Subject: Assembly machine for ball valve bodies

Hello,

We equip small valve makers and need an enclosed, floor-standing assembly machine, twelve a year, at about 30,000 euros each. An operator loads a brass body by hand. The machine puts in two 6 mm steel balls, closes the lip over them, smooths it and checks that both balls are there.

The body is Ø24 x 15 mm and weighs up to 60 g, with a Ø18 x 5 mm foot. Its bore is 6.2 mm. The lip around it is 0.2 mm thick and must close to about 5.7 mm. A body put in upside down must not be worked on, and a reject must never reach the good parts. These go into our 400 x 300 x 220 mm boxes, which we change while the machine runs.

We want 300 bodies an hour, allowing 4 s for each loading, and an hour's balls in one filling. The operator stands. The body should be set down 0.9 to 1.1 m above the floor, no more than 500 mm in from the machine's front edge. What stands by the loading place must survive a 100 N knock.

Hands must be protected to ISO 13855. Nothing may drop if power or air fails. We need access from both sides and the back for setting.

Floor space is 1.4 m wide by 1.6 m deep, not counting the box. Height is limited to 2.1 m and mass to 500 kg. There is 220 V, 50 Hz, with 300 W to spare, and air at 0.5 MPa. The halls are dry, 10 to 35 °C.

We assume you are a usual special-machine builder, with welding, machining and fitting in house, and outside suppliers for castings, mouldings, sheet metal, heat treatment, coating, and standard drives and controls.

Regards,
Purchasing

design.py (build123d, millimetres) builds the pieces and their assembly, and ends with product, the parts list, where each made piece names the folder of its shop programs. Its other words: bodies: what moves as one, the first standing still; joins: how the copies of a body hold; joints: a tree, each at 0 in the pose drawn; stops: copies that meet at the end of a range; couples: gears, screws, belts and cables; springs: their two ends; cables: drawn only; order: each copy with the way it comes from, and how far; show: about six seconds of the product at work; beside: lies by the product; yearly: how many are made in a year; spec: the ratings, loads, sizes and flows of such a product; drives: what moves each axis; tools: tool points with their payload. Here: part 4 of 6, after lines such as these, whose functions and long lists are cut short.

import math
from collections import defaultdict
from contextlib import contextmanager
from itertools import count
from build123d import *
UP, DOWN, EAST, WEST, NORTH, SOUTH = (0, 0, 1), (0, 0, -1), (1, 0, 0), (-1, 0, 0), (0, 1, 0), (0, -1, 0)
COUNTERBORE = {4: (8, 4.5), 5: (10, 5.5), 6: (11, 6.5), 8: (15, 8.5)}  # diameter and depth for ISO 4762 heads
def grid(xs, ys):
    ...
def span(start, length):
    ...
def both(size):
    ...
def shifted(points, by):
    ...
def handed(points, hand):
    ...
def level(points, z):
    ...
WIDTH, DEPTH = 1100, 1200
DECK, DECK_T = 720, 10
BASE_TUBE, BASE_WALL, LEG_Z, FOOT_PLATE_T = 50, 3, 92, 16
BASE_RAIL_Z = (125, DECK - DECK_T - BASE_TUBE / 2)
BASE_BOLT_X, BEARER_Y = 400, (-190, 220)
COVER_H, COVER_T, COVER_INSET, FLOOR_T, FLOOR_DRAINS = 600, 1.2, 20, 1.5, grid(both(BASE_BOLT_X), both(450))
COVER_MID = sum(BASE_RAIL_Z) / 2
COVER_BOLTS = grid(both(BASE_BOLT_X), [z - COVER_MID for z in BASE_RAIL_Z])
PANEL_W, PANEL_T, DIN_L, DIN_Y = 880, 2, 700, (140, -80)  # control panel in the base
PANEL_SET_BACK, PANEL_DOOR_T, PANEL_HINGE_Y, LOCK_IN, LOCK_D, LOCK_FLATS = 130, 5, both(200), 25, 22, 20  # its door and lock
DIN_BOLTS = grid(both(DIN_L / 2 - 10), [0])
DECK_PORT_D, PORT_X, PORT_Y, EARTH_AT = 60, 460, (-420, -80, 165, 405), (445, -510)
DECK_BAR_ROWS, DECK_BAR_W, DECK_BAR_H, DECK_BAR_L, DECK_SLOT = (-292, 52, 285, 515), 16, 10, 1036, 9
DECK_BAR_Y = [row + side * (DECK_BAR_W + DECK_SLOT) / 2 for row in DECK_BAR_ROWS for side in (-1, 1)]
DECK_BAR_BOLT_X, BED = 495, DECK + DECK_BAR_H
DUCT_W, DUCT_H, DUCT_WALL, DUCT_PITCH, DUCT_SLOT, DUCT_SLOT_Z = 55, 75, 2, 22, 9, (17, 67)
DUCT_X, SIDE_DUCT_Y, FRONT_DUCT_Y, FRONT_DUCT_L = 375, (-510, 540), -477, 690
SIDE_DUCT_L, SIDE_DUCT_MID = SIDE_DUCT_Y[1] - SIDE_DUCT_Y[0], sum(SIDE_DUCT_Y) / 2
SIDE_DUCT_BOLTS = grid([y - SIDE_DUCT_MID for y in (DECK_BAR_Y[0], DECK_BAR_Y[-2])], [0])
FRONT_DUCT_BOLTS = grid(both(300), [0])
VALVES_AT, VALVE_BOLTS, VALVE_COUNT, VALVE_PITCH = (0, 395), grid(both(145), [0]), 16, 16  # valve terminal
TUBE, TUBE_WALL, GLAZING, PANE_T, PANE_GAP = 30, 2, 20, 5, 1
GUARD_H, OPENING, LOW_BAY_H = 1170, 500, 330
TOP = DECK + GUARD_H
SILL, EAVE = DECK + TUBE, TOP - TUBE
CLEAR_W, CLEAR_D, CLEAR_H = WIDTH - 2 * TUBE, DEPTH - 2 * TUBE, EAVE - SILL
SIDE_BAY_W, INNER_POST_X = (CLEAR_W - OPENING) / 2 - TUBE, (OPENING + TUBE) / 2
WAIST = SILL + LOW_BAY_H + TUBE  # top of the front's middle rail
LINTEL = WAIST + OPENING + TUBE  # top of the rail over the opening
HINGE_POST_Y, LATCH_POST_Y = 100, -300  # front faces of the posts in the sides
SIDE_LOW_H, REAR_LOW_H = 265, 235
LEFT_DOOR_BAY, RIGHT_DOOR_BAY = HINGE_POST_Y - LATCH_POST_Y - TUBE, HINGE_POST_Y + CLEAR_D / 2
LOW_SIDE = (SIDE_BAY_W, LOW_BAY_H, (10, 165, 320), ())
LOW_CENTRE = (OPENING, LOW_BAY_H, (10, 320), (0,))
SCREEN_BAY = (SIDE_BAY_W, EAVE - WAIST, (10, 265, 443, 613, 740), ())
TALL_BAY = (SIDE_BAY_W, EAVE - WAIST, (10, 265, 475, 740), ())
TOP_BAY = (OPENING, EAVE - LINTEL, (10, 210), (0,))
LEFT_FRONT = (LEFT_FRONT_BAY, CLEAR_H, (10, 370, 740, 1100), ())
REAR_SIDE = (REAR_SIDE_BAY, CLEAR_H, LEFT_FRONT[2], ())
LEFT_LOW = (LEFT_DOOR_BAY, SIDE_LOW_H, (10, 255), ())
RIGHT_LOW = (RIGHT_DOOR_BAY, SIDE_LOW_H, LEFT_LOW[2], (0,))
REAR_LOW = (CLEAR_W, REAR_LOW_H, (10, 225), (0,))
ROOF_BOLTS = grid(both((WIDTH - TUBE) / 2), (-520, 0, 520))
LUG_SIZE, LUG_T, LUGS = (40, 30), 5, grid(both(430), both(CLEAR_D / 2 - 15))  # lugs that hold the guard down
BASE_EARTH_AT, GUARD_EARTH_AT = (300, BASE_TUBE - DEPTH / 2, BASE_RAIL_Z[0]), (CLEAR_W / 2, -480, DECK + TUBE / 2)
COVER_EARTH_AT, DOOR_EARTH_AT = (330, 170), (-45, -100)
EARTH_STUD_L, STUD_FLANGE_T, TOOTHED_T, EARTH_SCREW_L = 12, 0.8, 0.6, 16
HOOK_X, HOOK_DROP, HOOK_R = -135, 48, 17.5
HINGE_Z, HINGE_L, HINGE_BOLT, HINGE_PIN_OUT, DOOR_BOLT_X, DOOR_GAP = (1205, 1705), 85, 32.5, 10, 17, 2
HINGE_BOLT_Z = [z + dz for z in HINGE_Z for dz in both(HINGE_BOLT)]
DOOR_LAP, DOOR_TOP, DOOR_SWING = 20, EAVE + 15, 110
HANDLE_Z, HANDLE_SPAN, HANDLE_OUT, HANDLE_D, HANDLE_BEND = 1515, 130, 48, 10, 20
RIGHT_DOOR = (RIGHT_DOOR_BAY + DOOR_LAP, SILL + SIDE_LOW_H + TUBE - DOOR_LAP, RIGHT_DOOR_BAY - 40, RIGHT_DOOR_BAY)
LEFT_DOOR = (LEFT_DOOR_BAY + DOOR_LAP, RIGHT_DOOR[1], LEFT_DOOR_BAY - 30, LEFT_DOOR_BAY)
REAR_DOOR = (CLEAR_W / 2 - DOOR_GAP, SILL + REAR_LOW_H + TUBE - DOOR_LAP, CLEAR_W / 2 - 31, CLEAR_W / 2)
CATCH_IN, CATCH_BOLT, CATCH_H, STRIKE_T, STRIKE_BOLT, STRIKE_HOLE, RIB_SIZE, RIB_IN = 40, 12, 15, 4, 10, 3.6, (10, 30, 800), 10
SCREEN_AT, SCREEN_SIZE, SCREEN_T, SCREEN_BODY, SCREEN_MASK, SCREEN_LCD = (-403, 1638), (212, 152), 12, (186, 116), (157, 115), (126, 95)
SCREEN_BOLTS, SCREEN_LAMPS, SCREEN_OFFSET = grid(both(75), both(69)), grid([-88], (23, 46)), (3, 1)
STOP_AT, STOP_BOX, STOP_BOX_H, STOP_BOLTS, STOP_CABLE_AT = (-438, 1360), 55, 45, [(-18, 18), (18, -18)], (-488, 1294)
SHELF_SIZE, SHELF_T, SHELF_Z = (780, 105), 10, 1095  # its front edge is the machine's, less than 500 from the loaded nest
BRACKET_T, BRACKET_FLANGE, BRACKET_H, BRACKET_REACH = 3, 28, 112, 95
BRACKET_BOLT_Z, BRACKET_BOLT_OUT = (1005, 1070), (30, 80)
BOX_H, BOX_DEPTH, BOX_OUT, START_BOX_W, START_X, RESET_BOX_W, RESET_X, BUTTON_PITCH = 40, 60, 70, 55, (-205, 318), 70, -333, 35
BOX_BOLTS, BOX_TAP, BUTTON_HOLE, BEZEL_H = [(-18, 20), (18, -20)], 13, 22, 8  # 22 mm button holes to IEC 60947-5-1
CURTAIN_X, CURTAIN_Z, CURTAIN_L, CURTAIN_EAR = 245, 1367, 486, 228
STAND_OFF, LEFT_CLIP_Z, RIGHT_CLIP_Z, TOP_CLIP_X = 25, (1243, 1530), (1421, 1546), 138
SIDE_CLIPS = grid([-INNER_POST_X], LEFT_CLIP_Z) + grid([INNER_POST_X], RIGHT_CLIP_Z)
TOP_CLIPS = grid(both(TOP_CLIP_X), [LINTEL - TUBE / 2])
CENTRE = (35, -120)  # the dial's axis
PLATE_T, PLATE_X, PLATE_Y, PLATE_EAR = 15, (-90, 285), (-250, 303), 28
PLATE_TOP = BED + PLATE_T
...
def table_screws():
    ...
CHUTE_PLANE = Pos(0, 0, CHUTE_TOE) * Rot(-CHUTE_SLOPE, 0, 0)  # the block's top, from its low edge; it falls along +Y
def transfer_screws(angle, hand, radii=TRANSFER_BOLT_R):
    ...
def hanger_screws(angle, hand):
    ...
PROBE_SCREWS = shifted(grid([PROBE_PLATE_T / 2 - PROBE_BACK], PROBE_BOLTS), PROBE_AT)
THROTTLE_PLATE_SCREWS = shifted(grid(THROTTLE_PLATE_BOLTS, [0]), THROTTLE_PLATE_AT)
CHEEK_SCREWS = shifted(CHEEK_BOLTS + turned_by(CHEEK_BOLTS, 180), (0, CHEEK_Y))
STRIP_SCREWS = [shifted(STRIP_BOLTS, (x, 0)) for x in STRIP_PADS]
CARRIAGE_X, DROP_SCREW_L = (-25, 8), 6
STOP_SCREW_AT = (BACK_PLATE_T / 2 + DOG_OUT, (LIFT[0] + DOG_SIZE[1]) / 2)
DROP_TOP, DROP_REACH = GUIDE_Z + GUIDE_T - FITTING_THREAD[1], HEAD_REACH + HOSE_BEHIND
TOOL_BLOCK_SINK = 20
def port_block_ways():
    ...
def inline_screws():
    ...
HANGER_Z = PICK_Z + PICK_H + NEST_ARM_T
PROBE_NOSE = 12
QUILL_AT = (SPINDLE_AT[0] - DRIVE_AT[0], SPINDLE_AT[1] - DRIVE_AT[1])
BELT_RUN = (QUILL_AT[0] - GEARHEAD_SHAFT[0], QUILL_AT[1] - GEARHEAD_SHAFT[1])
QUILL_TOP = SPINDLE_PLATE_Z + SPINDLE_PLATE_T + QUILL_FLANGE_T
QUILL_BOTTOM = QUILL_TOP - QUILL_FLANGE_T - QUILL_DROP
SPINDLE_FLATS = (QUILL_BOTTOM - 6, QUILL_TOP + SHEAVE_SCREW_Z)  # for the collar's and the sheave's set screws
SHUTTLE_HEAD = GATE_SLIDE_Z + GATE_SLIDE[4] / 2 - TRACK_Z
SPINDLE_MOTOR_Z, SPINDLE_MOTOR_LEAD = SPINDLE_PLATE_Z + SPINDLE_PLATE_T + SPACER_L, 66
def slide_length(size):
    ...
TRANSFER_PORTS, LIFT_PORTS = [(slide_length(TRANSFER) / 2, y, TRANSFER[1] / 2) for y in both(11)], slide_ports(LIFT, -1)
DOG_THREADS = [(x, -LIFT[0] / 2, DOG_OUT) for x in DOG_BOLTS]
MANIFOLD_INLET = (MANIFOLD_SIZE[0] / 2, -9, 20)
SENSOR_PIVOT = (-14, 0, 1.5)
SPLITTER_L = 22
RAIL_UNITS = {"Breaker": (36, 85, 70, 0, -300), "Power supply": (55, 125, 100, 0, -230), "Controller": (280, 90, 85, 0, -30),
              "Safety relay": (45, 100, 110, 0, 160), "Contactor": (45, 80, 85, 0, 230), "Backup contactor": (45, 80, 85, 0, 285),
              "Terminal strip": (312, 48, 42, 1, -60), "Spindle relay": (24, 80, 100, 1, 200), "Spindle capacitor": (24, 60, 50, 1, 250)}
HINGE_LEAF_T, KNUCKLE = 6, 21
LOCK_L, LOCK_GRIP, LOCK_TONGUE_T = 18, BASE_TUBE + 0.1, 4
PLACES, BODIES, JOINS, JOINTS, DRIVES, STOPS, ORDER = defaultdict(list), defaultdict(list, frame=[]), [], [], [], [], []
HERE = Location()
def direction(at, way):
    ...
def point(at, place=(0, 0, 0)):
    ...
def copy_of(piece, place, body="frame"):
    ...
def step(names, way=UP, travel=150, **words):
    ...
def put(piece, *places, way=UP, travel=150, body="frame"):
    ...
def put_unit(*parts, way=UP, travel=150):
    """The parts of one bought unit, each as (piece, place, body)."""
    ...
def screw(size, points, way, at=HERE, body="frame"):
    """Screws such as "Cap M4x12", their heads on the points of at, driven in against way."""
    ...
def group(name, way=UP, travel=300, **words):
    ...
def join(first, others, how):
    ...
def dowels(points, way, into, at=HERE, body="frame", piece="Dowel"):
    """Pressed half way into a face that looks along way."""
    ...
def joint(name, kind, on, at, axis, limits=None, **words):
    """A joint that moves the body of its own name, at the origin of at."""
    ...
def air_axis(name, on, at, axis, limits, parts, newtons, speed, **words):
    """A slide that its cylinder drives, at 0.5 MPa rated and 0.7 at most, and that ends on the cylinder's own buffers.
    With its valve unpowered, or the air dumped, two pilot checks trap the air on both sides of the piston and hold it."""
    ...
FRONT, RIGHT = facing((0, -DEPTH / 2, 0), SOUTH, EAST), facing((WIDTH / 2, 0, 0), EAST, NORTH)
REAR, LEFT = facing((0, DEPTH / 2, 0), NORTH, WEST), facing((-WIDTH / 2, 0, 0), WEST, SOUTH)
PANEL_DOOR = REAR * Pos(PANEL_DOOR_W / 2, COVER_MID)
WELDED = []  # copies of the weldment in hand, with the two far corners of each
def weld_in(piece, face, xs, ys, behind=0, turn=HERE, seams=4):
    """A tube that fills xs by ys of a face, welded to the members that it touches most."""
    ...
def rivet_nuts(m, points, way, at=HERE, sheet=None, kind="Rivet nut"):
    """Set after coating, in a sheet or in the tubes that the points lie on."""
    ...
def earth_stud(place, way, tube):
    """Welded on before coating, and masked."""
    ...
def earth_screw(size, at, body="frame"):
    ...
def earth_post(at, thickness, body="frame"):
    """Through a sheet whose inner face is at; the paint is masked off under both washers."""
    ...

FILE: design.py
def build_base():
    # The panel stands back on spacers, and faces its door in the rear
    behind = facing((0, DEPTH / 2 - BASE_TUBE, COVER_MID), SOUTH, EAST)
    panel = REAR * Pos(0, COVER_MID, -BASE_TUBE - PANEL_SET_BACK - PANEL_T)
    with group("base"):
        legs, floor_rails = [], []
        leg = lambda face, side: legs.append(
            weld_in("Hinge leg" if face is REAR and side > 0 else "Leg", face, sorted((side * WIDTH / 2, side * (WIDTH / 2 - BASE_TUBE))), (LEG_Z, DECK - DECK_T)))
        rails = lambda piece, face, length: floor_rails.append(
            [weld_in(piece, face, both(length / 2 - BASE_TUBE), span(z - BASE_TUBE / 2, BASE_TUBE)) for z in BASE_RAIL_Z][0])
        leg(FRONT, -1)
        rails("Base cross rail", FRONT, WIDTH)
        leg(FRONT, 1)
        for face, side in ((RIGHT, -1), (LEFT, 1)):
            rails("Base side rail", face, DEPTH)
            leg(REAR, side)
        rails("Base cross rail", REAR, WIDTH)
        for y in BEARER_Y:
            weld_in("Base cross rail", facing((0, 0, DECK - DECK_T), UP, EAST), both(WIDTH / 2 - BASE_TUBE), span(y - BASE_TUBE / 2, BASE_TUBE))
        join(put("Base floor", Pos(0, 0, BASE_RAIL_Z[0] - BASE_TUBE / 2 - FLOOR_T), way=DOWN), floor_rails, "weld")  # stitch welded
        feet = [at.position for at in PLACES["Leg"] + PLACES["Hinge leg"]]
        for name, at in zip(legs, feet):
            join(put("Foot plate", Pos(at.X, at.Y, LEG_Z - FOOT_PLATE_T), way=DOWN), name, "weld")
        put("Levelling foot", *[Pos(at.X, at.Y, 0) for at in feet], way=DOWN)
        earth_stud(BASE_EARTH_AT, NORTH, floor_rails[0])
        for face in (FRONT, RIGHT, LEFT):
            rivet_nuts(6, level(COVER_BOLTS, 0), UP, face * Pos(0, COVER_MID))
        rivet_nuts(6, level(COVER_BOLTS, 0), UP, behind)
        rivet_nuts(5, level(grid([TUBE / 2], PANEL_HINGE_BOLTS), 0), UP, PANEL_DOOR, kind="Long rivet nut")
        rivet_nuts(6, level(grid(both(BASE_BOLT_X), BEARER_Y), DECK - DECK_T), UP)
    put("Panel spacer", *[behind * Pos(*p) for p in COVER_BOLTS], way=SOUTH, travel=30)
    with group("control panel", path=[[0, -20, 0], [0, 0, 700]]):
        sheet = put("Control panel", panel)
        on_panel, out = panel * Pos(0, 0, PANEL_T), direction(panel, UP)
        rivet_nuts(4, [(x, y, 0) for x, _ in DIN_BOLTS for y in DIN_Y], UP, on_panel, sheet)
        rails = put("DIN rail", *[on_panel * Pos(0, y) for y in DIN_Y], way=out)
        screw("Pan M4x10", [(x, y, 1) for x, _ in DIN_BOLTS for y in DIN_Y], UP, on_panel)
        for name, (*_, rail, x) in RAIL_UNITS.items():
            join(put(name, on_panel * Pos(x, DIN_Y[rail]), way=direction(panel, EAST), travel=DIN_L), rails[rail], "clamp")
    screw("Cap M6x150", level(COVER_BOLTS, 0), DOWN, panel)
    put("Deck", Pos(0, 0, DECK - DECK_T))
    screw("Cap M6x25", level(grid(both(BASE_BOLT_X), BEARER_Y), DECK), UP)
    earth_screw("Pan M5x10", Pos(*EARTH_AT, DECK))
    put("Deck bar", *[Pos(0, y, DECK) for y in DECK_BAR_Y])
    screw("Flat M5x25", level(grid(both(DECK_BAR_BOLT_X), DECK_BAR_Y), BED), UP)
    return panel


def build_risers():
    side_top = PLATE_TOP + SIDE_RISER_H
    with group("base plate"):
        put("Base plate", Pos(0, 0, BED))
        left, right, *rear = [Pos(*p, PLATE_TOP) for p in shifted(RISER_POSTS, CENTRE)]
        put("Riser post", left, *rear)
        put("Filter post", right)
        put("Spindle stand", Pos(DRIVE_AT[0], stand_feet()[0][1], PLATE_TOP))
        put("Side upright", *[facing((x, SIDE_RISER_Y, PLATE_TOP), EAST, NORTH) for x in SIDE_RISER_X])
        screw("Flat M8x30", level(shifted(RISER_POSTS, CENTRE) + stand_feet(), BED), DOWN)
        screw("Flat M6x25", level(side_riser_feet(), BED), DOWN)
    screw("Cap M8x35", level(PLATE_BOLTS, PLATE_TOP), UP)
    put("Servo driver", DRIVER)
    screw("Cap M4x12", level(DRIVER_BOLTS, 3), UP, DRIVER)
    put("Air filter", FILTER, way=SOUTH, travel=30)
    screw("Cap M4x12", level(FILTER_BOLTS, 3), UP, FILTER)
    step([copy_of("Outfall tube", Pos(*OUTFALL_AT, OUTFALL_TOP))], path=[[0, 0, -220], [450, 0, 0]])
    screw("Set M6x16", [(OUTFALL_D / 2 + 16, 0, PLATE_TOP - PLATE_T / 2)], EAST, Pos(*OUTFALL_AT))
    put("Funnel", Pos(*OUTFALL_AT, OUTFALL_TOP), travel=40)
    screw("Set M4x6", [(OUTFALL_D / 2 + 6, 0, OUTFALL_TOP - FUNNEL_SOCKET / 2)], EAST, Pos(*OUTFALL_AT))
    put("Side riser plate", Pos(0, 0, side_top))
    screw("Cap M6x35", level(side_riser_feet(), side_top + SIDE_PLATE_T), UP)
    put("Table column", *[Pos(*p, side_top + SIDE_PLATE_T) for p in TABLE_COLUMNS])


DIAL_AXIS, DRIVER = Pos(*CENTRE), Pos(*DRIVER_AT, PLATE_TOP)
INDEXER, ON_STAR = DIAL_AXIS * Pos(0, 0, LID_TOP), DIAL_AXIS * Pos(0, 0, STAR_TOP)
FILTER = DIAL_AXIS * Pos(*RISER_POSTS[1]) * facing((0, -RISER_POST / 2, FILTER_Z), SOUTH, EAST)


def build_indexer():
    lid = DIAL_AXIS * Pos(0, 0, LID_Z)
    with group("riser top", travel=500):
        dowels(level([PILLAR_DOWEL], LID_T), UP, put("Riser top", lid), lid)
        put("Anvil", lid * Pos(*PRESS_AT, LID_T))  # its foot is ground on assembly until a 0.1 feeler passes under the dial
        put("Star pillar", lid * Pos(*PILLAR_AT, LID_T))
        with group("press column", travel=150):
            column = lid * Pos(PRESS_AT[0], PRESS_AT[1] + PRESS_THROAT, LID_T)
            name = put("Press column", column)
            for z, way in ((0, DOWN), (PRESS_HEAD_Z - LID_TOP, UP)):
                dowels(level(PRESS_DOWELS, z), way, name, column)
        screw("Cap M8x35", level([PRESS_AT, PILLAR_AT, *press_feet()], 0), DOWN, lid)
        earth_screw(f"Pan M5x{EARTH_SCREW_L}", lid * facing((*LID_EARTH_AT, 0), DOWN))
    screw("Cap M8x25", level(RISER_POSTS, LID_T - COUNTERBORE[8][1]), UP, lid)
    with group("indexer"):
        parts = put_unit(("Indexer", INDEXER, "frame"), ("Indexer table", INDEXER, "dial"))
        foot = INDEXER * Pos(0, 0, -INDEXER_TAIL[1])
        put("Post foot", foot, way=DOWN, travel=30)
        screw("Cap M5x20", level(TAIL_BOLTS, -FOOT_FLANGE_T), DOWN, foot)
    screw("Cap M8x30", level(INDEXER_BOLTS, INDEXER_FLANGE_T), UP, INDEXER)
    joint("dial", "hinge", "frame", INDEXER * Pos(0, 0, INDEXER_H / 2), DOWN)
    # 100 W and 0.32 N m at 3000 rpm through 50:1, at 75 %: 60 rpm and 12 N m. A step takes 0.5 s; the stops are taught to the encoder.
    DRIVES.append({"joint": "dial", "by": parts, "rated": 12, "peak": 34, "speed": 360, "brake": True})


def fit_load_sensors():
    width, _, thickness = LOAD_BRACKET
    pivot = Pos(*LOAD_BRACKET_AT) * facing((0, -thickness / 2, SWIVEL_Z), SOUTH, EAST)
    face = pivot * Pos(0, 0, SWIVEL_DISC[1] + SWIVEL_T)
    put("Swivel disc", pivot, way=SOUTH, travel=20)
    put("Swivel plate", face * Pos(0, 0, -SWIVEL_T), way=SOUTH, travel=20)
    put("Thumb screw", face, way=SOUTH, travel=40)
    for place in LOAD_SENSORS:
        put("Load sensor", face * Pos(*place, -32), way=SOUTH, travel=40)
        put("Sensor nut", face * Pos(*place), way=SOUTH, travel=30)
    splitter = Pos(*LOAD_BRACKET_AT) * facing((width / 2, 0, SPLITTER_Z), EAST, NORTH)
    put("Sensor splitter", splitter, way=EAST, travel=20)
    screw("Cap M4x30", level(SPLITTER_BOLTS, SPLITTER_L), UP, splitter)


def build_table_and_dial():
    with group("unload table"):
        put("Unload table", Pos(0, 0, TABLE_Z))
        put("Load sensor bracket", facing((*LOAD_BRACKET_AT, TABLE_TOP), SOUTH, EAST))
        put("Sensor rod", Pos(*UNLOAD_ROD_AT, TABLE_TOP))
        wedge = Pos(*CHUTE_AT, TABLE_TOP)
        put("Chute block", wedge)
        screw("Cap M5x20", level(table_screws(), TABLE_Z), DOWN)
        put("Chute", wedge * CHUTE_PLANE)
        screw("Pan M4x10", level(CHUTE_BOLTS, CHUTE_T), UP, wedge * CHUTE_PLANE)
        fit_load_sensors()
    screw("Cap M8x120", level(TABLE_COLUMNS, TABLE_TOP), UP)
    top = DIAL_AXIS * Pos(0, 0, DIAL_Z)
    with group("dial"):
        dowels(level([DIAL_DOWEL], 0), DOWN, put("Dial", top, body="dial"), top, "dial")
    screw("Cap M6x20", level(DIAL_BOLTS, DIAL_T - COUNTERBORE[6][1]), UP, top, "dial")
    stations = [top * Rot(0, 0, STEP * k) * Pos(NEST_R, 0, DIAL_T) for k in range(STATIONS)]
    put("Nest", *stations, travel=30, body="dial")
    screw("Cap M4x16", [point(at, (*p, NEST_H - COUNTERBORE[4][1])) for at in stations for p in NEST_BOLTS], UP, body="dial")
    # The load sensors are set on a body in its nest; then their plate is pinned, so that no knock can swing it.
    swivel_face = facing((LOAD_BRACKET_AT[0], LOAD_BRACKET_AT[1] - LOAD_BRACKET[2] / 2 - SWIVEL_DISC[1] - SWIVEL_T, SWIVEL_Z), SOUTH, EAST)
    join(put("Swivel pin", swivel_face * Pos(*SWIVEL_PIN_AT, -SWIVEL_PIN[1]), way=SOUTH, travel=40), "Load sensor bracket-1", "press")
    # A hand loads the bodies and the unloader takes the good ones; a reject stays in its nest and comes back to the hand.
    put("Centre post", DIAL_AXIS * Pos(0, 0, POST_Z), travel=300)


def fit_tilted_sensor():
    """It looks down at the unloader's tool block, and lets the gripper open only while that stands raised over the chute."""
    top, (_, (_, back), height) = Pos(*UNLOAD_ROD_AT, TABLE_TOP + SENSOR_ROD_L), ROD_CLAMP
    face = top * facing((0, back, 0), SOUTH, EAST)
    sensor = face * Pos(*TILT_AT) * Rot(0, 0, TILT)
    with group("tilted sensor", travel=60):
        put("Rod clamp", top)
        put("Tilt plate", face * Pos(0, 0, -TILT_PLATE[2]), way=NORTH, travel=20)
        screw("Cap M4x16", [(x, -height / 2, -TILT_PLATE[2]) for x in ROD_CLAMP_BOLTS], DOWN, face)
        put_unit(("Tilted sensor", sensor), ("Tilted lamp", sensor * facing((0, -TILT_SENSOR[1] / 2, TILT_SENSOR[2] / 2), SOUTH)), way=SOUTH, travel=40)
        screw("Cap M3x20", level(TILT_BOLTS, TILT_SENSOR[2]), UP, sensor)
    screw("Set M6x16", [(SENSOR_ROD_D / 2 + 16, 0, -height / 2)], EAST, top)


ELBOWS = {}  # the two throttles of each transfer and lift


def fit_elbows(axis, at, ports, way, body):
    """Their barrels point down."""
    ELBOWS[axis] = [facing(point(at, p), direction(at, way), DOWN) for p in ports]
    put("Elbow throttle", *ELBOWS[axis], way=direction(at, way), travel=15, body=body)


def either_way(at, hand, thickness):
    """The place of a flat piece, which is turned over for the other hand."""
    return at if hand > 0 else at * Pos(0, 0, thickness) * Rot(180, 0, 0)


def fit_ball_feed(carriage, hand, body):
    """An inserter's stay and guide plate, with the drop tube and the screw on which the lift's dog lands."""
    put("Tube stay", carriage * Pos(0, 0, STAY_Z), way=direction(carriage, WEST), travel=20, body=body)
    screw("Cap M4x16", [(BACK_PLATE_T / 2, y, STAY_Z + STAY_T / 2) for _, y in TABLE_BOLTS], EAST, carriage, body)
    guide = carriage * Pos(0, 0, GUIDE_Z)
    put("Hose guide", guide, body=body)
    screw("Cap M4x16", level(TABLE_BOLTS, GUIDE_T - COUNTERBORE[4][1]), UP, guide, body)
    stop = handed([STOP_SCREW_AT], -hand)
    with group(f"{body} stop screw", travel=30):
        screw("Cap M5x25", level(stop, TOOL_Z + DOG_ENDS[1] + LIFT[4] + 25), UP, carriage, body)
        put("Stop nut", guide * Pos(*stop[0], GUIDE_T), way=DOWN, travel=30, body=body)
    put("Hose fitting", guide * Pos(-HOSE_BEHIND, 0, GUIDE_T), travel=30, body=body)
    put("Drop tube", carriage * Pos(-HOSE_BEHIND, 0, DROP_TOP), way=DOWN, travel=140, body=body)
    screw(f"Set M4x{DROP_SCREW_L}", [(-HOSE_BEHIND - HOSE_D / 2 - DROP_SCREW_L, 0, CARRIAGE_TOP - CARRIAGE_T / 2)], WEST, carriage, body)


def hang_pick_nest(name, angle, hand):
    arm = DIAL_AXIS * Rot(0, 0, angle)
    nest = arm * Pos(PICK_R, 0, PICK_Z)
    with group(f"{name} pick nest", DOWN, 120):
        put("Pick nest", nest)
        put("Nest arm", either_way(nest * Pos(0, 0, PICK_H), hand, NEST_ARM_T), travel=20)
        screw("Cap M4x16", level(handed(PICK_BOLTS, hand), PICK_H + NEST_ARM_T), UP, nest)
        put("Nest hanger", arm * Pos(*handed([HANGER_AT], hand)[0], HANGER_Z), travel=20)
        screw("Cap M4x16", level(hanger_screws(angle, hand), PICK_Z + PICK_H), DOWN, DIAL_AXIS)
    screw("Cap M4x35", level(hanger_screws(angle, hand), 0), UP, ON_STAR)


def build_arm(name, angle, hand, raised, let_down, _):
    transfer, lift = f"{name} transfer", f"{name} lift"
    arm = DIAL_AXIS * Rot(0, 0, angle)
    out, carriage, aside = direction(arm, EAST), PICK_R - HEAD_REACH, (0, hand * TRANSFER_Y)
    slide = arm * facing((TRANSFER_R, aside[1], STAR_Z), DOWN, EAST)
    dowels(level(transfer_screws(angle, hand, TRANSFER_DOWEL_R), STAR_Z), DOWN, "Star plate-1", DIAL_AXIS, piece="Small dowel")
    *transfer_parts, _ = put_unit(("Transfer slide", slide, "frame"), ("Transfer table", slide * Pos(carriage - TRANSFER_R, 0), transfer),
                                  ("Transfer lamp", slide * facing((slide_length(TRANSFER) / 2, 0, 18), EAST), "frame"), way=DOWN)
    screw("Cap M4x35", level(transfer_screws(angle, hand), 0), UP, ON_STAR)
    fit_elbows(transfer, slide, TRANSFER_PORTS, EAST, "frame")
    underside = arm * Pos(carriage, 0, CARRIAGE_TOP - CARRIAGE_T)
    lifter = arm * facing((carriage + BACK_PLATE_T / 2, 0, LIFT_Z), EAST, (0, 0, -hand))  # its ports look away from the transfer slide
    table = lifter * Pos(hand * (LIFT[4] / 2 - raised), 0)
    tool = arm * facing((PICK_R, 0, TOOL_Z + raised), EAST, UP)
    stem = arm * Pos(PICK_R, 0, TOOL_Z + raised - TOOL_BLOCK / 2 - let_down)
    jaws = [stem * Rot(0, 0, turn) * Pos(JAW_R, 0, -STEM_L - GRIPPER_H) for turn in (90, 270)]
    jaw_names = [f"{name} grip", f"{name} counter jaw"]
    with group(f"{name} head", out, 180):
        put("Short back plate" if let_down else "Back plate", arm * facing((carriage, 0, CARRIAGE_TOP), EAST, UP), body=transfer)
        lift_parts = put_unit(("Lift slide", lifter, transfer), ("Lift table", table, lift),
                              *[("Lift lamp", lifter * facing((x, -LIFT[0] / 2, z), SOUTH), transfer) for x, z in ((-5, 15), (-16, 3))], way=out)[:2]
        screw("Cap M4x12", level(SLIDE_BOLTS, COUNTERBORE[4][1] - BACK_PLATE_T), DOWN, lifter, transfer)
        carriage_plate = put("Carriage plate", either_way(underside, hand, CARRIAGE_T), way=DOWN, body=transfer)
        screw("Cap M4x20", level(TABLE_BOLTS, 0), DOWN, underside, transfer)
        put("Tool block", tool, way=out, body=lift)
        screw("Cap M4x30", level(TABLE_BOLTS, TOOL_BLOCK / 2 - TOOL_BLOCK_SINK), UP, tool, lift)
        with group(f"{name} hand", DOWN, 100):
            put("Stem", stem, body=lift)
            gripper, *jaw_parts = put_unit(("Gripper", stem * Pos(0, 0, -STEM_L), lift), *[("Jaw", at, body) for at, body in zip(jaws, jaw_names)], way=DOWN)
            screw("Set M4x10", [(GRIPPER_SHANK[0] / 2 - FLAT_DEPTH + 10, 0, GRIPPER_SCREW_Z - STEM_L)], EAST, stem, lift)
            if let_down:
                put("Stem spacer", stem, travel=80, body=lift)
            else:
                join(put("Cage pin", stem * Pos(0, 0, CAGE_PIN_SINK - CAGE_PIN[1] - STEM_L - GRIPPER_H), way=DOWN, travel=30, body=lift), gripper, "press")
            for at, body in zip(jaws, jaw_names):
                put("Finger", at * Pos(0, 0, -JAW_DROP) * Rot(0, 0, 180 if let_down else 0), way=DOWN, travel=30, body=body)
                screw("Cap M3x8", [(0, 0, -JAW_DROP - FINGER_BASE)], DOWN, at, body)
        screw("Set M6x16", [(0, 0, STEM_SHANK / 2 - FLAT_DEPTH + 16)], UP, tool, lift)
        if not let_down:
            collar = stem * Pos(0, 0, TOOL_BLOCK)
            put("Stem collar", collar, travel=40, body=lift)
            screw("Set M4x6", [(STEM_SHANK / 2 + 6, 0, STEM_COLLAR["outside"][0][2] / 2)], EAST, collar, lift)
            put("Stop dog", arm * facing((carriage + STOP_SCREW_AT[0], -hand * STOP_SCREW_AT[1], TOOL_Z), (0, -hand, 0), UP), way=direction(table, SOUTH), travel=20, body=lift)
            screw("Flat M3x12", [(x, y - DOG_SIZE[1], z) for x, y, z in DOG_THREADS], SOUTH, table, lift)
            fit_ball_feed(arm * Pos(carriage, 0), hand, transfer)
    screw("Cap M4x16", level(shifted(TABLE_BOLTS, aside), 0), DOWN, underside, transfer)
    dowels(level(shifted(TABLE_DOWELS, aside), CARRIAGE_T), DOWN, carriage_plate, underside, transfer, "Small dowel")
    fit_elbows(lift, lifter, LIFT_PORTS[::-hand], SOUTH, transfer)
    if not let_down:
        hang_pick_nest(name, angle, hand)
    air_axis(transfer, "frame", underside * Pos(*aside, CARRIAGE_T + 9), EAST, (-TRANSFER[4], 0), transfer_parts, 100, 200,
             **({} if raised else {"after": {lift: LIFT[4]}}))
    air_axis(lift, transfer, tool * Pos(0, 0, -TOOL_BLOCK / 2 - 9), EAST, (-raised, LIFT[4] - raised), lift_parts, 39, 150)
    for at, body, jaw in zip(jaws, jaw_names, jaw_parts):
        air_axis(body, lift, at * Pos(0, 0, 6), WEST, (0, JAW_TRAVEL), [gripper, jaw], 14, 20)


def build_probe():
    station = DIAL_AXIS * Pos(*PROBE_AT)
    hanger, out = station * facing((-PROBE_BACK, 0, PROBE_Z), EAST, UP), EAST
    slide = hanger * Pos(0, 0, PROBE_PLATE_T)
    guide = station * Pos(0, 0, PROBE_Z + PROBE_SLIDE[4] / 2 - PROBE_BLOCK_H / 2)
    with group("probe", DOWN, 120):
        put("Probe plate", hanger)
        parts = put_unit(("Probe slide", slide, "frame"), ("Probe table", slide * Pos(PROBE_SLIDE[4] / 2, 0), "probe"), way=out)
        screw("Cap M4x20", level(SLIDE_BOLTS, 0), DOWN, hanger)
        bush = put("Probe block", guide, way=out, body="probe")
        screw("Cap M4x40", [(PROBE_NOSE, y, PROBE_BLOCK_H / 2) for _, y in TABLE_BOLTS], EAST, guide, "probe")
        put("Probe sensor", guide * Pos(-PROBE_SENSOR_BEHIND, 0, PROBE_BLOCK_H - PROBE_GAP) * Rot(180, 0, 0), way=DOWN, travel=40, body="probe")
        put("Sensor nut", guide * Pos(-PROBE_SENSOR_BEHIND, 0) * Rot(180, 0, 0), way=DOWN, travel=40, body="probe")
        spring = put("Probe spring", guide * Pos(0, 0, -PROBE_SPRING_L), way=DOWN, travel=30, body="probe")
        rod = put("Probe rod", guide, way=DOWN, travel=80, body="probe rod")
        flag = put("Probe flag", guide * Pos(0, 0, PROBE_BLOCK_H), travel=20, body="probe rod")
        screw("Set M4x10", [(13, 0, PROBE_BLOCK_H + 4)], EAST, guide, "probe rod")
    screw("Cap M4x35", level(PROBE_SCREWS, 0), UP, ON_STAR)
    air_axis("probe", "frame", slide * Pos(0, 0, PROBE_SLIDE[1] + 3), WEST, (0, PROBE_SLIDE[4]), parts, 39, 100)
    # Two balls lift the rod by the overtravel. The sensor measures the flag's gap, and only 2.7 to 3.3 passes: a missing ball leaves 1, anything too high gives more.
    joint("probe rod", "slide", "probe", guide * Pos(0, 0, PROBE_BLOCK_H / 2), UP, (0, PROBE_GIVE), holds_by="load")
    STOPS.extend([{"joint": "probe rod", "at": 0, "between": [flag, bush]}, {"joint": "probe rod", "at": PROBE_GIVE, "between": [rod, bush]}])
    return {"copy": spring, "from": ["probe rod", point(guide, (0, 0, -PROBE_SPRING_L))], "to": ["probe", point(guide)]}


PORTS = ON_STAR * facing((PORT_BLOCK_X, -STAR_ARM, 0), SOUTH, EAST)


def fit_left_air():
    """The left lift's speed is trimmed from the front, by two throttles under the star."""
    with group("port block", SOUTH, 30):
        put("Port block", PORTS)
        for at, way, _ in port_block_ways():
            put("Tube fitting", PORTS * facing(at, way, EAST), way=direction(PORTS, way), travel=15)
    screw("Cap M4x35", level(PORT_BLOCK_BOLTS, PORT_BLOCK[2]), UP, PORTS)
    hanger = DIAL_AXIS * facing((*THROTTLE_PLATE_AT, STAR_Z), SOUTH, EAST)
    face = hanger * Pos(0, 0, THROTTLE_PLATE[2] / 2)
    with group("throttles", DOWN, 60):
        put("Throttle plate", hanger)
        put("Inline throttle", *[face * Pos(*at) * Rot(0, 0, INLINE_TILT) for at in INLINE_AT], way=SOUTH, travel=20)
        screw("Cap M3x20", level(inline_screws(), INLINE_T), UP, face)
    screw("Cap M4x35", level(THROTTLE_PLATE_SCREWS, 0), UP, ON_STAR)


def fit_rear_station():
    put("Steady cheek", *[ON_STAR * facing((0, CHEEK_Y, 0), (0, -side, 0), (side, 0, 0)) for side in both(1)], travel=80)
    screw("Cap M4x16", level(CHEEK_SCREWS, CHEEK_FOOT[1]), UP, ON_STAR)
    put("Steady guide", ON_STAR * Pos(0, NEST_R, KNOB_AT[1]), travel=40)
    put("Steady knob", *[ON_STAR * facing((x, CHEEK_Y - CHEEK_T / 2, KNOB_AT[1]), SOUTH) for x in both(KNOB_AT[0])], way=SOUTH, travel=35)
    valves = ON_STAR * Pos(*VALVE_BLOCK_AT)
    put("Rear valve block", valves, travel=80)
    screw("Cap M4x30", level(VALVE_BLOCK_BOLTS, VALVE_BLOCK[2]), UP, valves)
    # The black sensor sees the probe's flag at the top of its stroke; only then may the dial turn.
    strip = ON_STAR * Pos(*STRIP_AT) * Rot(0, 0, STRIP_HEADING)
    with group("brass strip", travel=80):
        put("Flag sensor", strip * Pos(STRIP_PADS[1], 0, STRIP_RISE))
        put("Brass strip", strip, travel=30)
        screw("Cap M3x8", level(STRIP_SCREWS[1], STRIP_RISE + STRIP_T), UP, strip)
    screw("Cap M3x8", level(STRIP_SCREWS[0], STRIP_T), UP, strip)


def build_star():
    dowels(level([PILLAR_DOWEL], STAR_Z), UP, "Star pillar-1", DIAL_AXIS)
    with group("star"):
        put("Star plate", DIAL_AXIS * Pos(0, 0, STAR_Z))
        for name, sizes in ARMS.items():
            build_arm(name, *sizes)
        spring = build_probe()
        fit_left_air()
        # It looks across the slot, and lights up when the unloader is out.
        sensor = DIAL_AXIS * facing((ARM_SENSOR_AT[0], -STAR_ARM, ARM_SENSOR_AT[1]), SOUTH, EAST)
        put_unit(("Arm sensor", sensor), ("Sensor lamp", sensor * facing((-2, ARM_SENSOR[1] / 2, ARM_SENSOR[2] / 2), NORTH)), way=SOUTH, travel=30)
        screw("Cap M3x20", level(SENSOR_BOLTS, ARM_SENSOR[2]), UP, sensor)
    screw("Cap M10x35", [(0, 0, 0)], UP, ON_STAR)
    screw("Cap M8x30", level([PILLAR_AT], -COUNTERBORE[8][1]), UP, ON_STAR)
    fit_rear_station()
    fit_tilted_sensor()
    return spring


PRESS = DIAL_AXIS * Pos(*PRESS_AT, PRESS_HEAD_Z + PRESS_HEAD_T)
RAISER = Pos(*DRIVE_AT, RAISER_Z)


def build_press():
    with group("press"):
        put("Press head", PRESS * Pos(0, 0, -PRESS_HEAD_T))
        parts = put_unit(("Press cylinder", PRESS, "frame"), ("Press piston", PRESS, "press"))
        screw("Cap M5x70", level(PRESS_CYLINDER_BOLTS, PRESS_BODY[1]), UP, PRESS)
        put("Ram", PRESS * Pos(0, 0, -PRESS_ROD_OUT), way=DOWN, travel=40, body="press")
        for at in level(ANCHOR_SCREWS, -PRESS_HEAD_T / 2):
            anchor = PRESS * facing(at, EAST, DOWN)
            put("Tie anchor", anchor, way=EAST, travel=20)
            screw("Cap M4x12", [(0, 0, ANCHOR_H - COUNTERBORE[4][1])], UP, anchor)
    screw("Cap M8x30", level(shifted(PRESS_BOLTS, (0, PRESS_THROAT)), 0), UP, PRESS)
    air_axis("press", "frame", PRESS * Pos(0, 0, 20), DOWN, (0, PRESS_STROKE), parts, 400, 50)

def build_spindle():
    lift = "spindle lift"
    parts = put_unit(("Spindle raiser", RAISER, "frame"), ("Raiser yoke", RAISER * Pos(0, 0, OVERTRAVEL), lift))
    screw("Cap M6x50", [(x, -RAISER_SIZE[1] / 2, z) for x, z in RAISER_BOLTS], SOUTH, RAISER)
    carrier, axis, drive = Pos(*DRIVE_AT, SPINDLE_PLATE_Z), Pos(*SPINDLE_AT), Pos(*DRIVE_AT) * Pos(*GEARHEAD_SHAFT)
    on_flat = lambda at, length, z, body: screw(f"Set M4x{length}", [(0, FLAT_DEPTH - 4 - length, z)], SOUTH, at, body)
    with group("spindle unit"):
        put("Spindle plate", carrier, body=lift)
        quill = put("Quill", carrier * Pos(*QUILL_AT, SPINDLE_PLATE_T), body=lift)
        screw("Cap M4x16", level(shifted(QUILL_BOLTS, QUILL_AT), SPINDLE_PLATE_T + QUILL_FLANGE_T), UP, carrier, lift)
        rings, outer = zip(*[put_unit(("Spindle bearing inner", axis * Pos(0, 0, z), "spindle"), ("Spindle bearing outer", axis * Pos(0, 0, z), lift), way=way, travel=70)
                             for z, way in ((QUILL_BOTTOM, DOWN), (QUILL_TOP - SPINDLE_BEARING[2], UP))])
        join(quill, outer, "press")
        # Ground h6 shafting is only a push fit in the rings; collar and sheave hold it endwise
        shaft = put("Spindle", axis * Pos(0, 0, SPINDLE_Z[0]), travel=300, body="spindle")
        join(shaft, rings, "press")
        put("Spindle collar", axis * Pos(0, 0, QUILL_BOTTOM), way=DOWN, travel=160, body="spindle")
        spring = put("Spin spring", axis * Pos(0, 0, SPINDLE_Z[0] - SPIN_SPRING_L), way=DOWN, travel=30, body="spindle")
        tool = put("Spin tool", axis * Pos(0, 0, SPIN_TOOL_Z), way=DOWN, travel=50, body="spin tool")
        pin = put("Drive pin", axis * facing((0, SPIN_PIN[1] / 2, SPIN_TOOL_Z + SPIN_PIN_Z), SOUTH), way=SOUTH, travel=30, body="spin tool")
        join(pin, tool, "press")
        driven = put("Sheave", axis * Pos(0, 0, QUILL_TOP), travel=70, body="spindle")
        for length, z in zip((6, 10), SPINDLE_FLATS):
            on_flat(axis, length, z, "spindle")
        put("Motor spacer", *[carrier * Pos(*p, SPINDLE_PLATE_T) for p in GEARHEAD_BOLTS], body=lift)
        with group("spindle motor", travel=80):
            motor = put_unit(("Spindle motor", Pos(*DRIVE_AT, SPINDLE_MOTOR_Z), lift), ("Spindle motor shaft", drive * Pos(0, 0, SPINDLE_MOTOR_Z), "spindle motor"))
            driver = put("Sheave", drive * Pos(0, 0, QUILL_TOP), way=DOWN, travel=50, body="spindle motor")
            on_flat(drive, 10, SPINDLE_FLATS[1], "spindle motor")
        screw("Cap M4x70", level(GEARHEAD_BOLTS, 0), DOWN, carrier, lift)
        toward = Rot(0, 0, math.degrees(math.atan2(BELT_RUN[1], BELT_RUN[0])))
        # The closed belts are stretched over the sheaves; to change them, the one spacer that stands inside them comes out
        belts = [step([copy_of("Round belt", drive * Pos(0, 0, QUILL_TOP + z) * toward, lift)], in_place="wound") for z in SHEAVE_GROOVES]
    screw("Cap M5x20", level(RAISER_TOP_BOLTS, SPINDLE_PLATE_T), UP, carrier, lift)
    # The cylinder runs on to its own stop while the tool gives, so that its guide and the steady bear only the spring's 38 N, less the overhung weight.
    air_axis(lift, "frame", RAISER * Pos(0, 0, 40), UP, (-OVERTRAVEL, RAISER_STROKE - OVERTRAVEL), parts, 157, 100)
    joint("spindle", "hinge", lift, axis * Pos(0, 0, (QUILL_TOP + QUILL_BOTTOM) / 2), UP)
    joint("spin tool", "slide", "spindle", axis * Pos(0, 0, SPIN_TOOL_Z + SPIN_PIN_Z), UP, (0, SPIN_FLOAT), holds_by="load")
    STOPS.extend({"joint": "spin tool", "at": end, "between": [pin, shaft]} for end in (0, SPIN_FLOAT))
    joint("spindle motor", "hinge", lift, drive * Pos(0, 0, SPINDLE_MOTOR_Z + 10), UP)
    # 6 W at 1450 rpm through 7.5:1 and the 1:1 belts: 193 rpm and 0.24 N m; burnishing takes 0.05.
    DRIVES.append({"joint": "spindle", "by": motor, "rated": 0.24, "peak": 0.27, "speed": 1160, "brake": False})
    return ({"follows": "spindle motor", "drive": "spindle", "between": [driver, driven], "belt": belts[0]},
            {"copy": spring, "from": ["spin tool", point(axis, (0, 0, SPINDLE_Z[0] - SPIN_SPRING_L))], "to": ["spindle", point(axis, (0, 0, SPINDLE_Z[0]))]})


BOWL_AXIS, GATE = Pos(*BOWL_AT), facing((GATE_X, UPRIGHT_Y, TRACK_Z), SOUTH, EAST)
GATE_LIFTER = facing((GATE_X, UPRIGHT_Y, GATE_SLIDE_Z), SOUTH, UP)
BLOWERS = [facing((*at, FEEDER_Z + PLATE_T / 2), way, (-way[1], way[0], 0)) for at, way in BLOW_VALVES]


def build_feeder():
    post = Pos(*FEEDER_POST_AT)
    lower, upper = post * Pos(0, 0, BED + FOOT_T), post * Pos(0, 0, FEEDER_Z) * Rot(0, 180, 0)
    grub = lambda at: screw("Set M8x16", [(0, FEEDER_POST_D / 2 + 16, z) for z in SOCKET_SCREW_Z], NORTH, at)
    put("Feeder foot", Pos(0, 0, BED))
    screw("Cap M8x50", level(FOOT_BOLTS, BED + FOOT_T), UP)
    put("Post socket", lower)
    screw("Cap M8x25", level(SOCKET_BOLTS, SOCKET_FLANGE_T), UP, lower)
    put("Feeder post", lower)
    grub(lower)
    with group("feeder top"):
        put("Feeder plate", Pos(0, 0, FEEDER_Z))
        put("Bowl post", *[BOWL_AXIS * Pos(*p, FEEDER_TOP) for p in BOWL_POSTS], travel=30)
        screw("Flat M5x25", level(BOWL_POSTS, FEEDER_Z), DOWN, BOWL_AXIS)
        put("Post socket", upper, way=DOWN)
        screw("Cap M8x25", level(SOCKET_BOLTS, SOCKET_FLANGE_T), UP, upper)
        put("Gate post", Pos(*GATE_POST_AT, FEEDER_TOP))
        screw("Cap M6x25", level(shifted(GATE_POST_FEET, GATE_POST_AT), FEEDER_Z), DOWN)
        upright = facing((0, UPRIGHT_Y + PLATE_T, FEEDER_TOP), SOUTH, EAST)
        put("Gate upright", upright)
        screw("Cap M6x20", level(grid([GATE_POST_X], GATE_POST_BOLTS), PLATE_T - COUNTERBORE[6][1]), UP, upright)
        parts = put_unit(("Gate slide", GATE_LIFTER, "frame"), ("Gate table", GATE_LIFTER * Pos(GATE_SLIDE[4] / 2, 0), "escapement"), way=SOUTH)
        screw("Cap M4x25", level(SLIDE_BOLTS, -PLATE_T), DOWN, GATE_LIFTER)
        put("Gate block", GATE, way=SOUTH)
        put("Shuttle", GATE * Pos(0, 0, GATE_DEPTH - SHUTTLE_T), way=SOUTH, body="escapement")
        screw("Cap M4x16", [(x, SHUTTLE_HEAD, GATE_DEPTH - SHUTTLE_PLAY) for _, x in TABLE_BOLTS], UP, GATE, "escapement")
        put("Gate cover", GATE * Pos(0, 0, GATE_DEPTH), way=SOUTH)
        screw("Cap M5x60", level(GATE_BOLTS, GATE_DEPTH + GATE_COVER_T), UP, GATE)
        put("Hose fitting", *[GATE * Pos(*p, GATE_DEPTH + GATE_COVER_T) for p in GATE_PORTS], way=SOUTH, travel=20)
        put("Tube fitting", *[GATE * facing((*p, -PLATE_T), DOWN) for p in GATE_PORTS], way=NORTH, travel=20)
        put("Track rod", Pos(*TRACK_ROD_AT, FEEDER_TOP))
        screw("Cap M4x25", level([TRACK_ROD_AT], FEEDER_Z), DOWN)
        # This sensor counts the balls as they pass in the upper hose
        top = Pos(*TRACK_ROD_AT, FEEDER_TOP + TRACK_ROD[1])
        put_unit(("Sensor bracket", top), ("Photoelectric sensor", top * Pos(*SENSOR_PIVOT)), travel=40)
        screw("Cap M4x12", [(0, 0, 3)], UP, top)
        manifold = Pos(*MANIFOLD_AT, FEEDER_TOP)
        with group("throttle bank"):
            put("Air manifold", manifold)
            put("Jet throttle", *[manifold * Pos(x, y, MANIFOLD_SIZE[2]) * Rot(0, 0, 180 * (y > 0)) for x, y in MANIFOLD_PORTS], travel=20)
            put("Tube fitting", manifold * facing(MANIFOLD_INLET, EAST), way=EAST, travel=20)
        screw("Cap M4x35", level(MANIFOLD_BOLTS, MANIFOLD_SIZE[2] - COUNTERBORE[4][1]), UP, manifold)
        for at in BLOWERS:
            put_unit(("Blow valve", at), ("Blow knob", at * facing((0, -28, BLOW_VALVE_AXIS), SOUTH, EAST)), way=direction(at, UP), travel=40)
            screw("Cap M4x30", level(grid(BLOW_VALVE_BOLTS, [0]), 24 - COUNTERBORE[4][1]), UP, at)
    grub(upper)
    bowl = BOWL_AXIS * Pos(0, 0, BOWL_Z)
    with group("bowl"):
        put("Bowl", bowl)
        put("Tube fitting", *[bowl * facing((*p, 0), DOWN) for p in JETS], way=DOWN, travel=20)
    screw("Cap M5x50", level(BOWL_POSTS, BOWL_H - COUNTERBORE[5][1]), UP, bowl)
    rim = put("Bowl rim", bowl * Pos(0, 0, BOWL_H))
    screw("Cap M4x20", level(RIM_BOLTS, BOWL_H + RIM_T), UP, bowl)
    join(put("Bowl lid", bowl * Pos(0, 0, BOWL_H + RIM_T)), rim, "rests")  # lifted off to fill the bowl; the jets' air leaves by its vent
    air_axis("escapement", "frame", GATE_LIFTER * Pos(0, 0, GATE_SLIDE[1] + 3), WEST, (0, GATE_SLIDE[4]), parts, 39, 75)


def lay_ducts():
    put("Valve terminal", Pos(*VALVES_AT, DECK))
    screw("Cap M5x30", level(shifted(VALVE_BOLTS, VALVES_AT), DECK + 24), UP)
    sides, front = [Pos(x, SIDE_DUCT_MID, BED) * Rot(0, 0, 90) for x in both(DUCT_X)], Pos(0, FRONT_DUCT_Y, BED)
    put("Duct spacer", *[front * Pos(*p, -DECK_BAR_H) for p in FRONT_DUCT_BOLTS])
    for name, at, bolts, size in (*[("Side duct", at, SIDE_DUCT_BOLTS, "M5x10") for at in sides], ("Front duct", front, FRONT_DUCT_BOLTS, "M5x20")):
        put(name, at, travel=80)
        screw(f"Pan {size}", level(bolts, DUCT_WALL), UP, at)
        put(f"{name} lid", at, travel=30)  # it snaps over the fingers of its duct


# Windows in their faces: face, lower left corner, sizes, pane, uprights, cross bars.
WINDOWS = [(FRONT, (x, SILL), LOW_SIDE, "Low side", "Low side", "Side bay") for x in (-CLEAR_W / 2, CLEAR_W / 2 - SIDE_BAY_W)] + [
    (FRONT, (-OPENING / 2, SILL), LOW_CENTRE, "Low centre", "Low centre", "Centre"),
    (FRONT, (CLEAR_W / 2 - SIDE_BAY_W, WAIST), TALL_BAY, "Tall", "Tall", "Side bay"),
    (FRONT, (-OPENING / 2, LINTEL), TOP_BAY, "Top", "Top", "Centre"),
    (LEFT, (-LATCH_POST_Y, SILL), LEFT_FRONT, "Left front", "Full", "Left front"),
    (LEFT, (-CLEAR_D / 2, SILL), REAR_SIDE, "Rear side", "Full", "Rear side"),
    (RIGHT, (HINGE_POST_Y + TUBE, SILL), REAR_SIDE, "Rear side", "Full", "Rear side"),
    (LEFT, (-HINGE_POST_Y, SILL), LEFT_LOW, "Left low", "Door bay", "Left low"),
    (RIGHT, (-CLEAR_D / 2, SILL), RIGHT_LOW, "Right low", "Door bay", "Right low"),
    (REAR, (-CLEAR_W / 2, SILL), REAR_LOW, "Rear low", "Rear low", "Rear low"),
    (FRONT, (-CLEAR_W / 2, WAIST), SCREEN_BAY, "Screen", "Screen", "Side bay")]


def weld_guard():
    across, along, tall, posts = both(CLEAR_W / 2), both(CLEAR_D / 2), (SILL, EAVE), (DECK, TOP)
    low, high = span(DECK, TUBE), span(EAVE, TUBE)
    corner = {-1: span(-WIDTH / 2, TUBE), 1: span(CLEAR_W / 2, TUBE)}
    WELDED.clear()
    with group("guard", travel=GUARD_H):
        sills = [weld_in("Cross rail", FRONT, across, low)]
        for side, face in ((-1, LEFT), (1, RIGHT)):
            weld_in("Front corner post", FRONT, corner[side], posts)
            side_sill = weld_in("Side sill", face, along, low)
            weld_in("Rear corner post", REAR, corner[-side], posts)
            weld_in("Hinge post", face, span(side * (HINGE_POST_Y + TUBE / 2) - TUBE / 2, TUBE), tall)
        sills.append(weld_in("Cross rail", REAR, across, low))
        weld_in("Left inner post", FRONT, span(-OPENING / 2 - TUBE, TUBE), tall)
        weld_in("Right inner post", FRONT, span(OPENING / 2, TUBE), tall)
        weld_in("Latch post", LEFT, span(-LATCH_POST_Y - TUBE, TUBE), tall)
        for x in (-CLEAR_W / 2, CLEAR_W / 2 - SIDE_BAY_W):
            weld_in("Short waist rail", FRONT, span(x, SIDE_BAY_W), span(WAIST - TUBE, TUBE))
        weld_in("Centre waist rail", FRONT, both(OPENING / 2), span(WAIST - TUBE, TUBE))
        weld_in("Lintel", FRONT, both(OPENING / 2), span(LINTEL - TUBE, TUBE))
        weld_in("Left door rail", LEFT, span(-HINGE_POST_Y, LEFT_DOOR_BAY), span(SILL + SIDE_LOW_H, TUBE))
        weld_in("Right door rail", RIGHT, span(-CLEAR_D / 2, RIGHT_DOOR_BAY), span(SILL + SIDE_LOW_H, TUBE))
        weld_in("Rear door rail", REAR, across, span(SILL + REAR_LOW_H, TUBE))
        weld_in("Cross rail", FRONT, across, high)
        weld_in("Rear top rail", REAR, across, high)
        weld_in("Right top rail", RIGHT, along, high)
        weld_in("Side top rail", LEFT, along, high, turn=Rot(0, 180, 0))
        weld_in("Roof rail", facing((0, 0, TOP), UP, EAST), across, span(HINGE_POST_Y, TUBE), turn=Rot(90, 0, 0))
        for x, y in LUGS:
            join(put("Guard lug", Pos(x, y, DECK), travel=60), sills[y > 0], "weld")
        for face, (x, y), (width, height, *_), _, upright, bar in WINDOWS:
            for edge in (x, x + width - GLAZING):
                weld_in(f"{upright} upright", face, span(edge, GLAZING), span(y, height), PANE_T, seams=1)
            for edge in (y, y + height - GLAZING):
                weld_in(f"{bar} bar", face, span(x + GLAZING, width - 2 * GLAZING), span(edge, GLAZING), PANE_T, seams=1)
        earth_stud(GUARD_EARTH_AT, WEST, side_sill)
    screw("Cap M6x12", level(LUGS, DECK + LUG_T), UP)
    rivet_nuts(4, [(HOOK_X, HINGE_POST_Y + TUBE / 2, EAVE)], DOWN)
    put("Hose hook", Pos(HOOK_X, HINGE_POST_Y + TUBE / 2, EAVE - HOOK_DROP), way=DOWN, travel=20)


SCREEN, STOP_STATION = FRONT * Pos(*SCREEN_AT), FRONT * Pos(*STOP_AT)


def glaze_guard():
    for face, (x, y), window, name, *_ in WINDOWS:
        at, out = face * Pos(x + window[0] / 2, y + window[1] / 2, -PANE_T), direction(face, UP)
        rivet_nuts(5, level(window_screws(window), 0), UP, at)
        if window != SCREEN_BAY:
            put(f"{name} pane", at, way=out, travel=30)
        else:
            with group("screen pane", out, 90):
                sheet = put("Screen pane", at)
                join(put("Grommet", FRONT * Pos(*STOP_CABLE_AT), way=out, travel=15), sheet, "press")
                inset = SCREEN * Pos(*SCREEN_OFFSET, SCREEN_T - 3)
                put_unit(("Touchscreen", SCREEN), ("Screen frame", inset), ("Screen glass", inset), *[("Screen lamp", SCREEN * Pos(*p, SCREEN_T - 2)) for p in SCREEN_LAMPS], way=out)
                lid = STOP_STATION * Pos(0, 0, STOP_BOX_H)
                put_unit(("Stop box", STOP_STATION), ("Stop collar", lid), ("Large mushroom", lid * Pos(0, 0, BEZEL_H - 2)), way=out)
                screw("Pan M4x12", level(SCREEN_BOLTS, -PANE_T), DOWN, SCREEN)
                screw("Pan M4x16", level(STOP_BOLTS, -PANE_T), DOWN, STOP_STATION)
        screw("Pan M5x16", level(window_screws(window), PANE_T), UP, at)
    rivet_nuts(5, level(ROOF_BOLTS, TOP), UP)
    put("Roof", Pos(0, 0, TOP), travel=30)
    screw("Pan M5x16", level(ROOF_BOLTS, TOP + PANE_T), UP)


# Doors: face, hinge line, 1 if hinged at the right, sizes, piece.
DOORS = {"right door": (RIGHT, HINGE_POST_Y, 1, RIGHT_DOOR, "Right door"), "left door": (LEFT, -HINGE_POST_Y, -1, LEFT_DOOR, "Left door"),
         "rear left door": (REAR, CLEAR_W / 2, 1, REAR_DOOR, "Rear door"), "rear right door": (REAR, -CLEAR_W / 2, -1, REAR_DOOR, "Rear door")}


def hang_door(name, face, line, hand, sizes, piece):
    out, sill, free_side = direction(face, UP), sizes[1] + DOOR_LAP, line - hand * sizes[3]
    catches = [face * Pos(free_side + hand * CATCH_IN, z) * Rot(0, 0, turn) for z, turn in ((EAVE, 0), (sill, 180))]
    hinge_screws = [(line + hand * TUBE / 2, z) for z in HINGE_BOLT_Z]
    rivet_nuts(5, level(hinge_screws, 0), UP, face)
    for catch in catches:
        rivet_nuts(4, [(x, 0, -TUBE / 2) for x in both(CATCH_BOLT)], SOUTH, catch)
        put("Door catch", catch, way=direction(catch, SOUTH), travel=30)
        screw("Pan M4x25", [(x, -CATCH_H, -TUBE / 2) for x in both(CATCH_BOLT)], SOUTH, catch)
    hinges = [face * Pos(line, z) * Rot(0, 0, 0 if hand > 0 else 180) for z in HINGE_Z]
    at_hinges, at_handle = ([(line + hand * x, z, 0) for x, z in points] for points in door_screws(sizes))
    with group(name, out, 60):
        leaf = put(piece, face * Pos(line, HANDLE_Z) * (HERE if hand > 0 else Pos(0, 0, PANE_T) * Rot(0, 180, 0)), body=name)
        rib = face * facing((free_side + hand * RIB_IN + RIB_SIZE[0] / 2, (sill + EAVE) / 2, 0), WEST, NORTH)
        join(put("Door rib", rib, way=direction(face, DOWN), travel=20, body=name), leaf, "glue")
        for catch in catches:
            put("Strike plate", catch, way=direction(face, DOWN), travel=20, body=name)
            screw("Pan M3x8", [(x, -CATCH_H / 2, PANE_T) for x in both(STRIKE_BOLT)], UP, catch, name)
        put("Handle", face * Pos(line - hand * sizes[2], HANDLE_Z, PANE_T), way=out, travel=20, body=name)
        screw("Pan M5x12", at_handle, DOWN, face, name)
        pairs = [put_unit(("Hinge leaf", at, "frame"), ("Hinge flap", at, name), way=out, travel=20) for at in hinges]
        screw("Pan M5x10", at_hinges, DOWN, face, name)
    screw("Pan M5x16", level(hinge_screws, HINGE_LEAF_T), UP, face)
    # Shut, it lies on the frame, where the catches' magnets hold it.
    joint(name, "hinge", "frame", hinges[0] * Pos(0, 0, HINGE_PIN_OUT), NORTH, (0, DOOR_SWING))
    STOPS.append({"joint": name, "at": DOOR_SWING, "between": pairs[0]})


SHELF = Pos(0, -DEPTH / 2, SHELF_Z)
# The left start box is turned round, so that every cable leaves toward the machine's middle
BUTTON_BOXES = {x: SHELF * Pos(x, -BOX_OUT, SHELF_T) * Rot(0, 0, 180 * (x == START_X[0])) for x in (*START_X, RESET_X)}


def fit_front():
    brackets, curtains = (grid(both(INNER_POST_X), zs) for zs in (BRACKET_BOLT_Z, [CURTAIN_Z + dz for dz in both(CURTAIN_EAR)]))
    rivet_nuts(5, level(brackets + curtains + SIDE_CLIPS + TOP_CLIPS, 0), UP, FRONT)
    for piece, side in (("Left shelf bracket", -1), ("Right shelf bracket", 1)):
        put(piece, facing((side * (INNER_POST_X + TUBE / 2), -DEPTH / 2, SHELF_Z), EAST, SOUTH), way=SOUTH, travel=30)
    screw("Pan M5x16", level(brackets, BRACKET_T), UP, FRONT)
    with group("shelf", path=[[0, 0, 1], [0, -250, 0]]):
        put("Shelf", SHELF)
        for x in START_X:
            lid = BUTTON_BOXES[x] * Pos(0, 0, BOX_H)
            put_unit(("Start box", BUTTON_BOXES[x]), ("Button bezel", lid), ("Start cap", lid * Pos(0, 0, BEZEL_H)))
        left, right = (BUTTON_BOXES[RESET_X] * Pos(x, 0, BOX_H) for x in both(BUTTON_PITCH / 2))
        put_unit(("Reset box", BUTTON_BOXES[RESET_X]), ("Button bezel", left), ("Reset cap", left * Pos(0, 0, BEZEL_H)),
                 ("Stop collar", right), ("Small mushroom", right * Pos(0, 0, BEZEL_H - 2)))
        screw("Pan M4x20", level(box_screws(), 0), DOWN, SHELF)
    screw("Pan M5x20", level(shelf_screws(), SHELF_T), UP, SHELF)
    put("Shelf nut", *[SHELF * facing((*p, -BRACKET_T), DOWN) for p in shelf_screws()], way=DOWN, travel=15)
    put("Light curtain", FRONT * Pos(-CURTAIN_X, CURTAIN_Z), FRONT * Pos(CURTAIN_X, CURTAIN_Z) * Rot(0, 0, 180), way=SOUTH, travel=40)
    screw("Pan M5x16", level(curtains, 3), UP, FRONT)
    put("Side clip", *[FRONT * Pos(*p) for p in SIDE_CLIPS], way=SOUTH, travel=40)
    put("Top clip", *[FRONT * Pos(*p) for p in TOP_CLIPS], way=SOUTH, travel=40)
    put("Front shield", FRONT * Pos(0, 0, STAND_OFF))  # it slides down behind the left start box
    screw("Pan M5x40", level(SIDE_CLIPS + TOP_CLIPS, STAND_OFF + PANE_T), UP, FRONT)


SUPPLY = RIGHT * Pos(0, COVER_MID, COVER_T)


def hang_panel_door():
    name, lock = "panel door", PANEL_DOOR * Pos(*LOCK_AT)
    hinges = [PANEL_DOOR * Pos(0, y) for y in PANEL_HINGE_Y]
    with group(name, NORTH, 60):
        put("Panel door", PANEL_DOOR, body=name)
        earth_post(PANEL_DOOR * Pos(*DOOR_EARTH_AT), PANEL_DOOR_T, name)
        pairs = [put_unit(("Hinge leaf", at, "frame"), ("Hinge flap", at, name), way=NORTH, travel=20) for at in hinges]
        screw("Pan M5x10", level(grid([-DOOR_BOLT_X], PANEL_HINGE_BOLTS), 0), DOWN, PANEL_DOOR, name)
    screw("Pan M5x16", level(grid([TUBE / 2], PANEL_HINGE_BOLTS), HINGE_LEAF_T), UP, PANEL_DOOR)
    parts = put_unit(("Lock body", lock, name), ("Lock spindle", lock, "panel lock"), way=NORTH, travel=70)
    put("Lock nut", lock * facing((0, 0, 0), DOWN), way=SOUTH, travel=70, body=name)
    put("Lock tongue", lock, way=SOUTH, travel=20, body="panel lock")
    screw("Pan M4x10", [(0, 0, -LOCK_GRIP - LOCK_TONGUE_T)], DOWN, lock, "panel lock")
    joint("panel lock", "hinge", name, lock, UP, holds_by=parts)
    joint(name, "hinge", "frame", hinges[0] * Pos(0, 0, HINGE_PIN_OUT), NORTH, (0, DOOR_SWING), after={"panel lock": 90})
    STOPS.append({"joint": name, "at": DOOR_SWING, "between": pairs[0]})
